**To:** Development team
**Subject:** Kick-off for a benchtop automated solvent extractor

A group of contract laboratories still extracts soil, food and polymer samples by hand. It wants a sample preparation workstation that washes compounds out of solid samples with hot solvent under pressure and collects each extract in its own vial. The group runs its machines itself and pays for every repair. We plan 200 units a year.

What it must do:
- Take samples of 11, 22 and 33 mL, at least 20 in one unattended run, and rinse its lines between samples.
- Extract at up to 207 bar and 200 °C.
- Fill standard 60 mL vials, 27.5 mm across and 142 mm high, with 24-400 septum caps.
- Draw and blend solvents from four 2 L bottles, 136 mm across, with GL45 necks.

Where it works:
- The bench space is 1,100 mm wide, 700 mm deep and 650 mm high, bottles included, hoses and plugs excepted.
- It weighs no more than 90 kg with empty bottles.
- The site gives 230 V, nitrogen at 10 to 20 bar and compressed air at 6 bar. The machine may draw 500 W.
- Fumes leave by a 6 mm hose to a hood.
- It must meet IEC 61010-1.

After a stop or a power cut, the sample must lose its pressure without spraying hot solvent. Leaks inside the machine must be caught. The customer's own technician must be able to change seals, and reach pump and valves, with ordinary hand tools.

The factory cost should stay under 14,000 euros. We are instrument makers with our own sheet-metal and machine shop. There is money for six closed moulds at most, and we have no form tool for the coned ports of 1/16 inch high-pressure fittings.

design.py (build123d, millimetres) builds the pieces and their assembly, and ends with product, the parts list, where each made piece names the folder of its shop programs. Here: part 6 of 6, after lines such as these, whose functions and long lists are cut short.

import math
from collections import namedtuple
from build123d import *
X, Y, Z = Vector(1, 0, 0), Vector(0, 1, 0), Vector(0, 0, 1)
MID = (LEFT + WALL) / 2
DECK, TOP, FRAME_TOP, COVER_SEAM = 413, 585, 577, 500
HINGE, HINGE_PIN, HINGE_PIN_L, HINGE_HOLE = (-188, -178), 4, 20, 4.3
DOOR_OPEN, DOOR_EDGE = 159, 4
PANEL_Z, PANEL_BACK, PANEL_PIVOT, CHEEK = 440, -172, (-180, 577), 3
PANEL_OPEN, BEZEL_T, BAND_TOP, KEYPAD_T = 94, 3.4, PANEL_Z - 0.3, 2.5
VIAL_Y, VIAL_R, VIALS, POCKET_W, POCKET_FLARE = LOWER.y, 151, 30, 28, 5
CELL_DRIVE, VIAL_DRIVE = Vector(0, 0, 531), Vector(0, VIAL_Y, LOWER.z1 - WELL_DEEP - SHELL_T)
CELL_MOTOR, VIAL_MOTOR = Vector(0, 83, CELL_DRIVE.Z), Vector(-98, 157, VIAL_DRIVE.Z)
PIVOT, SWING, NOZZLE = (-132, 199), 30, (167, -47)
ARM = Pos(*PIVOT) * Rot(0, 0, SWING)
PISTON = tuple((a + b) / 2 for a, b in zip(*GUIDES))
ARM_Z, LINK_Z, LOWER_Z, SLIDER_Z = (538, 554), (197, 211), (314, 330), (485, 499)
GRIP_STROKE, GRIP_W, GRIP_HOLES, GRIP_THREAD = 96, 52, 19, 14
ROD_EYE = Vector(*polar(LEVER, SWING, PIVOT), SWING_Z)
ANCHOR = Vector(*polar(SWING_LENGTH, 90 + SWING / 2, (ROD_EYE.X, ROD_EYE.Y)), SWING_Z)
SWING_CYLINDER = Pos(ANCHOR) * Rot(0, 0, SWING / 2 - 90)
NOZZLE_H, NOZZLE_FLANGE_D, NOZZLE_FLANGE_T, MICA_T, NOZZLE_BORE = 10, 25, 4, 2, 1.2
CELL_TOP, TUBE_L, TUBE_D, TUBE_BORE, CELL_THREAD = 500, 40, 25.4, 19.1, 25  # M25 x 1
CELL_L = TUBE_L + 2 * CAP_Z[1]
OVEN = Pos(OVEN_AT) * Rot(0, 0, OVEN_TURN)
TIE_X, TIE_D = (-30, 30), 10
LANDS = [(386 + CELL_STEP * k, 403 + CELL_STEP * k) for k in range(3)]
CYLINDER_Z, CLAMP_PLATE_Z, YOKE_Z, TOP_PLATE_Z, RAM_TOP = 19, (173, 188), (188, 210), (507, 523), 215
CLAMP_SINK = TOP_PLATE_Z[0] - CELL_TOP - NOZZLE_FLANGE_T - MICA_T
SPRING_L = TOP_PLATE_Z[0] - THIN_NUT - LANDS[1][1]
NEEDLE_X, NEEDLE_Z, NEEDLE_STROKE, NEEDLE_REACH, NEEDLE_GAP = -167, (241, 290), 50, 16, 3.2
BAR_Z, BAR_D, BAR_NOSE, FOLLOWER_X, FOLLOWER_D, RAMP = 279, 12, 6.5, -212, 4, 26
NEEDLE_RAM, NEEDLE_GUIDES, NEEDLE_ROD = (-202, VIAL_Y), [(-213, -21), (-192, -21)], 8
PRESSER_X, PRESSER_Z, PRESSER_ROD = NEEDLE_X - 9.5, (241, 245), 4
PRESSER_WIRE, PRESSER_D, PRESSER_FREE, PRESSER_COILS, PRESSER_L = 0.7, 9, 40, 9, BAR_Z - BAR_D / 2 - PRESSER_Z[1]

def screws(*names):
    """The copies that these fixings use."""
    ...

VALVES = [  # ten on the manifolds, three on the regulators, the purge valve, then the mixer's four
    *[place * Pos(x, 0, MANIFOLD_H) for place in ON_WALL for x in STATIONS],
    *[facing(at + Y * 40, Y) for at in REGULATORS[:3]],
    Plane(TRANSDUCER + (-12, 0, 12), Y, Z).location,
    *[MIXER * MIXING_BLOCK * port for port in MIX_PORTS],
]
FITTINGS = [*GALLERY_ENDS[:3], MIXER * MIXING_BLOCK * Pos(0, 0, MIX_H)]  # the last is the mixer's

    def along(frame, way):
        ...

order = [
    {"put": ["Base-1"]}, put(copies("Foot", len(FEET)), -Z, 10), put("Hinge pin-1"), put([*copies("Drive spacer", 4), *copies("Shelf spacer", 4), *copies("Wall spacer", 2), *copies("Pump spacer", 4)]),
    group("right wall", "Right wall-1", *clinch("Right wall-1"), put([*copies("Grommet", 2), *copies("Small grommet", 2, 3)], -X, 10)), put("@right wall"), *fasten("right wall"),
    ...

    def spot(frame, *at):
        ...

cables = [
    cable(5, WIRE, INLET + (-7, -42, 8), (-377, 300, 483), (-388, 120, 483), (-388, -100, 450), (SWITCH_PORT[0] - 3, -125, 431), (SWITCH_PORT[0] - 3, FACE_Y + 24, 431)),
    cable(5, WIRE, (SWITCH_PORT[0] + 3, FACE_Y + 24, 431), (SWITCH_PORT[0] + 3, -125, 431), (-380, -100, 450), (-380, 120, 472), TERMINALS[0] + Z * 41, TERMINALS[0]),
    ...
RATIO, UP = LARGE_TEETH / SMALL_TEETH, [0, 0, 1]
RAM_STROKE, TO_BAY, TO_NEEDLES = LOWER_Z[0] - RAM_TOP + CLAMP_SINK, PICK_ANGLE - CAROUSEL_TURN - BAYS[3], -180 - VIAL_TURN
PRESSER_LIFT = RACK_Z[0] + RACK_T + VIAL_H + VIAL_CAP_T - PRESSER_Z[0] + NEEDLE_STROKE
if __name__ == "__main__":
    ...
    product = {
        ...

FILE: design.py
        "joints": [
            {"name": "cell carousel", "type": "hinge", "on": "frame", "moves": "cell carousel", "at": list(CELL_DRIVE), "axis": UP},
            {"name": "cell rotor", "type": "hinge", "on": "frame", "moves": "cell rotor", "at": list(CELL_MOTOR), "axis": UP},
            {"name": "vial carousel", "type": "hinge", "on": "frame", "moves": "vial carousel", "at": list(VIAL_DRIVE), "axis": UP},
            {"name": "vial rotor", "type": "hinge", "on": "frame", "moves": "vial rotor", "at": list(VIAL_MOTOR), "axis": UP},
            {"name": "swing", "type": "hinge", "on": "frame", "moves": "arm", "at": [*PIVOT, ARM_Z[0]], "axis": UP, "range": [-SWING, 0], "after": {"cell carousel": TO_BAY}},
            {"name": "swing cylinder", "type": "hinge", "on": "frame", "moves": "swing cylinder", "at": list(ANCHOR), "axis": UP},
            {"name": "swing rod", "type": "slide", "on": "swing cylinder", "moves": "swing rod", "at": list(ROD_EYE), "axis": list(along(SWING_CYLINDER, X))},
            {"name": "grip", "type": "slide", "on": "arm", "moves": "lower arm", "at": spot(ARM, *PISTON, SLIDER_Z[0]), "axis": UP, "range": [-GRIP_STROKE, 0]},  # the range ends on the cell; without one it closes by GRIP_OVERRUN more
            {"name": "clamp sink", "type": "slide", "on": "frame", "moves": "clamp", "at": spot(OVEN, 0, 0, LANDS[1][0]), "axis": UP, "range": [-CLAMP_SINK, 0], "holds_by": "load"},
            {"name": "clamp", "type": "slide", "on": "clamp", "moves": "ram", "at": spot(OVEN, 0, 0, CLAMP_PLATE_Z[0]), "axis": UP, "range": [0, RAM_STROKE], "after": {"clamp sink": -CLAMP_SINK}},
            {"name": "needles", "type": "slide", "on": "frame", "moves": "needle carriage", "at": [*NEEDLE_RAM, BAR_Z], "axis": UP, "range": [-NEEDLE_STROKE, 0]},
            {"name": "needle reach", "type": "slide", "on": "needle carriage", "moves": "needle bar", "at": [FOLLOWER_X, VIAL_Y, BAR_Z], "axis": [1, 0, 0], "range": [0, NEEDLE_REACH]},
            {"name": "presser", "type": "slide", "on": "needle bar", "moves": "presser", "at": [PRESSER_X, VIAL_Y, BAR_Z], "axis": UP, "range": [0, PRESSER_LIFT], "after": {"needles": -NEEDLE_STROKE}, "holds_by": "load"},
            {"name": "door", "type": "hinge", "on": "frame", "moves": "door", "at": [*HINGE, DECK], "axis": UP, "range": [0, DOOR_OPEN], "holds_by": "hand"},
            {"name": "keypad", "type": "hinge", "on": "frame", "moves": "keypad", "at": [MID, *PANEL_PIVOT], "axis": [-1, 0, 0], "range": [0, PANEL_OPEN], "holds_by": ["Hinge sleeve-1", "Hinge shaft-1"]},
        ],
        "stops": [
            {"joint": "swing", "at": -SWING, "between": ["Bottom link-1", *screws("swing stop")]},
            {"joint": "swing", "at": 0, "between": ["Cell tube-1", "Oven block-1"]},
            {"joint": "clamp sink", "at": 0, "between": ["Tie sleeve-1", "Oven deck-1"]},
            {"joint": "clamp sink", "at": -CLAMP_SINK, "between": ["Top plate-1", "Mica washer-1"]},
            {"joint": "door", "at": 0, "between": ["Magnet-1", "Left wall-1"]},
            {"joint": "door", "at": DOOR_OPEN, "between": ["Door-1", "Lower shelf-1"]},
            {"joint": "keypad", "at": 0, "between": ["Keypad housing-1", "Bezel-1"]},
            {"joint": "keypad", "at": PANEL_OPEN, "between": ["Keypad housing-1", "Bezel-1"]},
        ],
        "loops": [{"between": ["swing rod", "arm"], "at": list(ROD_EYE), "axis": UP}],
        "couples": [
            {"follows": "cell rotor", "drive": "cell carousel", "between": ["Motor pulley-1", "Spindle pulley-1"], "belt": "Cell belt-1"},
            {"follows": "vial rotor", "drive": "vial carousel", "between": ["Motor pulley-2", "Spindle pulley-2"], "belt": "Vial belt-1"},
        ],
        "followers": [
            {"joint": "needle reach", "between": ["Follower pin-1", "Cam plate-1"], "pushed": True},
            {"joint": "presser", "between": ["Presser foot-1", "Vial cap-1"], "toward": -1},
        ],
        "springs": [
            *[{"copy": f"Clamp spring-{k}", "from": ["frame", spot(OVEN, x, 0, LANDS[1][1])], "to": ["clamp", spot(OVEN, x, 0, LANDS[1][1] + SPRING_L)]} for k, x in enumerate(TIE_X, 1)],
            {"copy": "Presser spring-1", "from": ["presser", [PRESSER_X, VIAL_Y, PRESSER_Z[1]]], "to": ["needle bar", [PRESSER_X, VIAL_Y, PRESSER_Z[1] + PRESSER_L]]},
        ],
        "drives": [
            {"joint": "cell carousel", "by": ["Motor-1", "Rotor-1"], "rated": 0.3 * RATIO, "peak": 0.4 * RATIO, "speed": 30},
            {"joint": "vial carousel", "by": ["Motor-2", "Rotor-2"], "rated": 0.3 * RATIO, "peak": 0.4 * RATIO, "speed": 30},
            {"joint": "swing", "by": ["Swing cylinder-1", "Swing rod-1"], "rated": 4.1, "peak": 5.7, "speed": 20},  # on the rod's side, at 3.4 and 4.7 bar
            {"joint": "grip", "by": ["Grip piston-1", "Grip cylinder-1"], "rated": 385, "peak": 530, "speed": 50},  # likewise
            {"joint": "clamp", "by": ["Clamp cylinder-1", "Ram-1"], "rated": 9800, "peak": 10100, "speed": 25},  # 8.3 bar
            {"joint": "needles", "by": ["Needle cylinder-1", "Needle piston-1"], "rated": 58, "peak": 80, "speed": 30},  # on the rod's side, at 3.4 and 4.7 bar
        ],
        "tools": [{"on": "Lower nozzle-1", "at": spot(OVEN, 0, 0, CELL_TOP - CELL_L), "payload_kg": 0.4}],
        "cables": cables,
        "order": order,
        "carries": [{"on": ["Cell plate-1"], "newtons": 95}, {"on": ["Rack-1"], "newtons": 28}],  # 24 full cells of 33 mL, 30 full vials
        "beside": ["Tub base-1"],  # the mixer is a unit of its own, which only its tubes and cable join to the extractor
        "show": [
            {"move": {"cell carousel": TO_BAY - 90, "vial carousel": TO_NEEDLES}, "seconds": 1.6},
            {"move": {"swing": -SWING}, "seconds": 0.7},
            {"move": {"grip": -GRIP_STROKE}, "seconds": 0.6},
            {"move": {"grip": 0}, "seconds": 0.6},
            {"move": {"swing": 0}, "seconds": 0.7},
            {"move": {"clamp": RAM_STROKE, "clamp sink": -CLAMP_SINK, "needles": -NEEDLE_STROKE}, "seconds": 1},
            {"light": True, "seconds": 0.5},
            {"move": {"clamp": 0, "clamp sink": 0, "needles": 0}, "seconds": 0.8},
        ],
        "spec": {
            "grams": 84000, "size": [None, None, TOP], "volts": 230, "watts": 500, "hot": {"Heater-1": 240, "Heater-2": 240}, "loads": [{"in": "Cell tube-1", "bar": 207}],
            "flows": [
                {"of": "solvent", "bar": 207, "in": spot(OVEN, 0, 0, CELL_TOP + NOZZLE_H), "out": spot(OVEN, 0, 0, CELL_TOP - CELL_L - NOZZLE_H), "bore": 1},
                {"of": "solvent", "bar": 0.7, "in": spot(VALVES[-4], 0, 0, 30), "out": spot(FITTINGS[-1], 0, 0, 8), "bore": 1},
                {"of": "air", "bar": 4.7, "in": spot(FITTINGS[1], 0, 0, 8), "out": spot(FITTINGS[0], 0, 0, 8), "bore": 2.5},
            ],
        },
    }
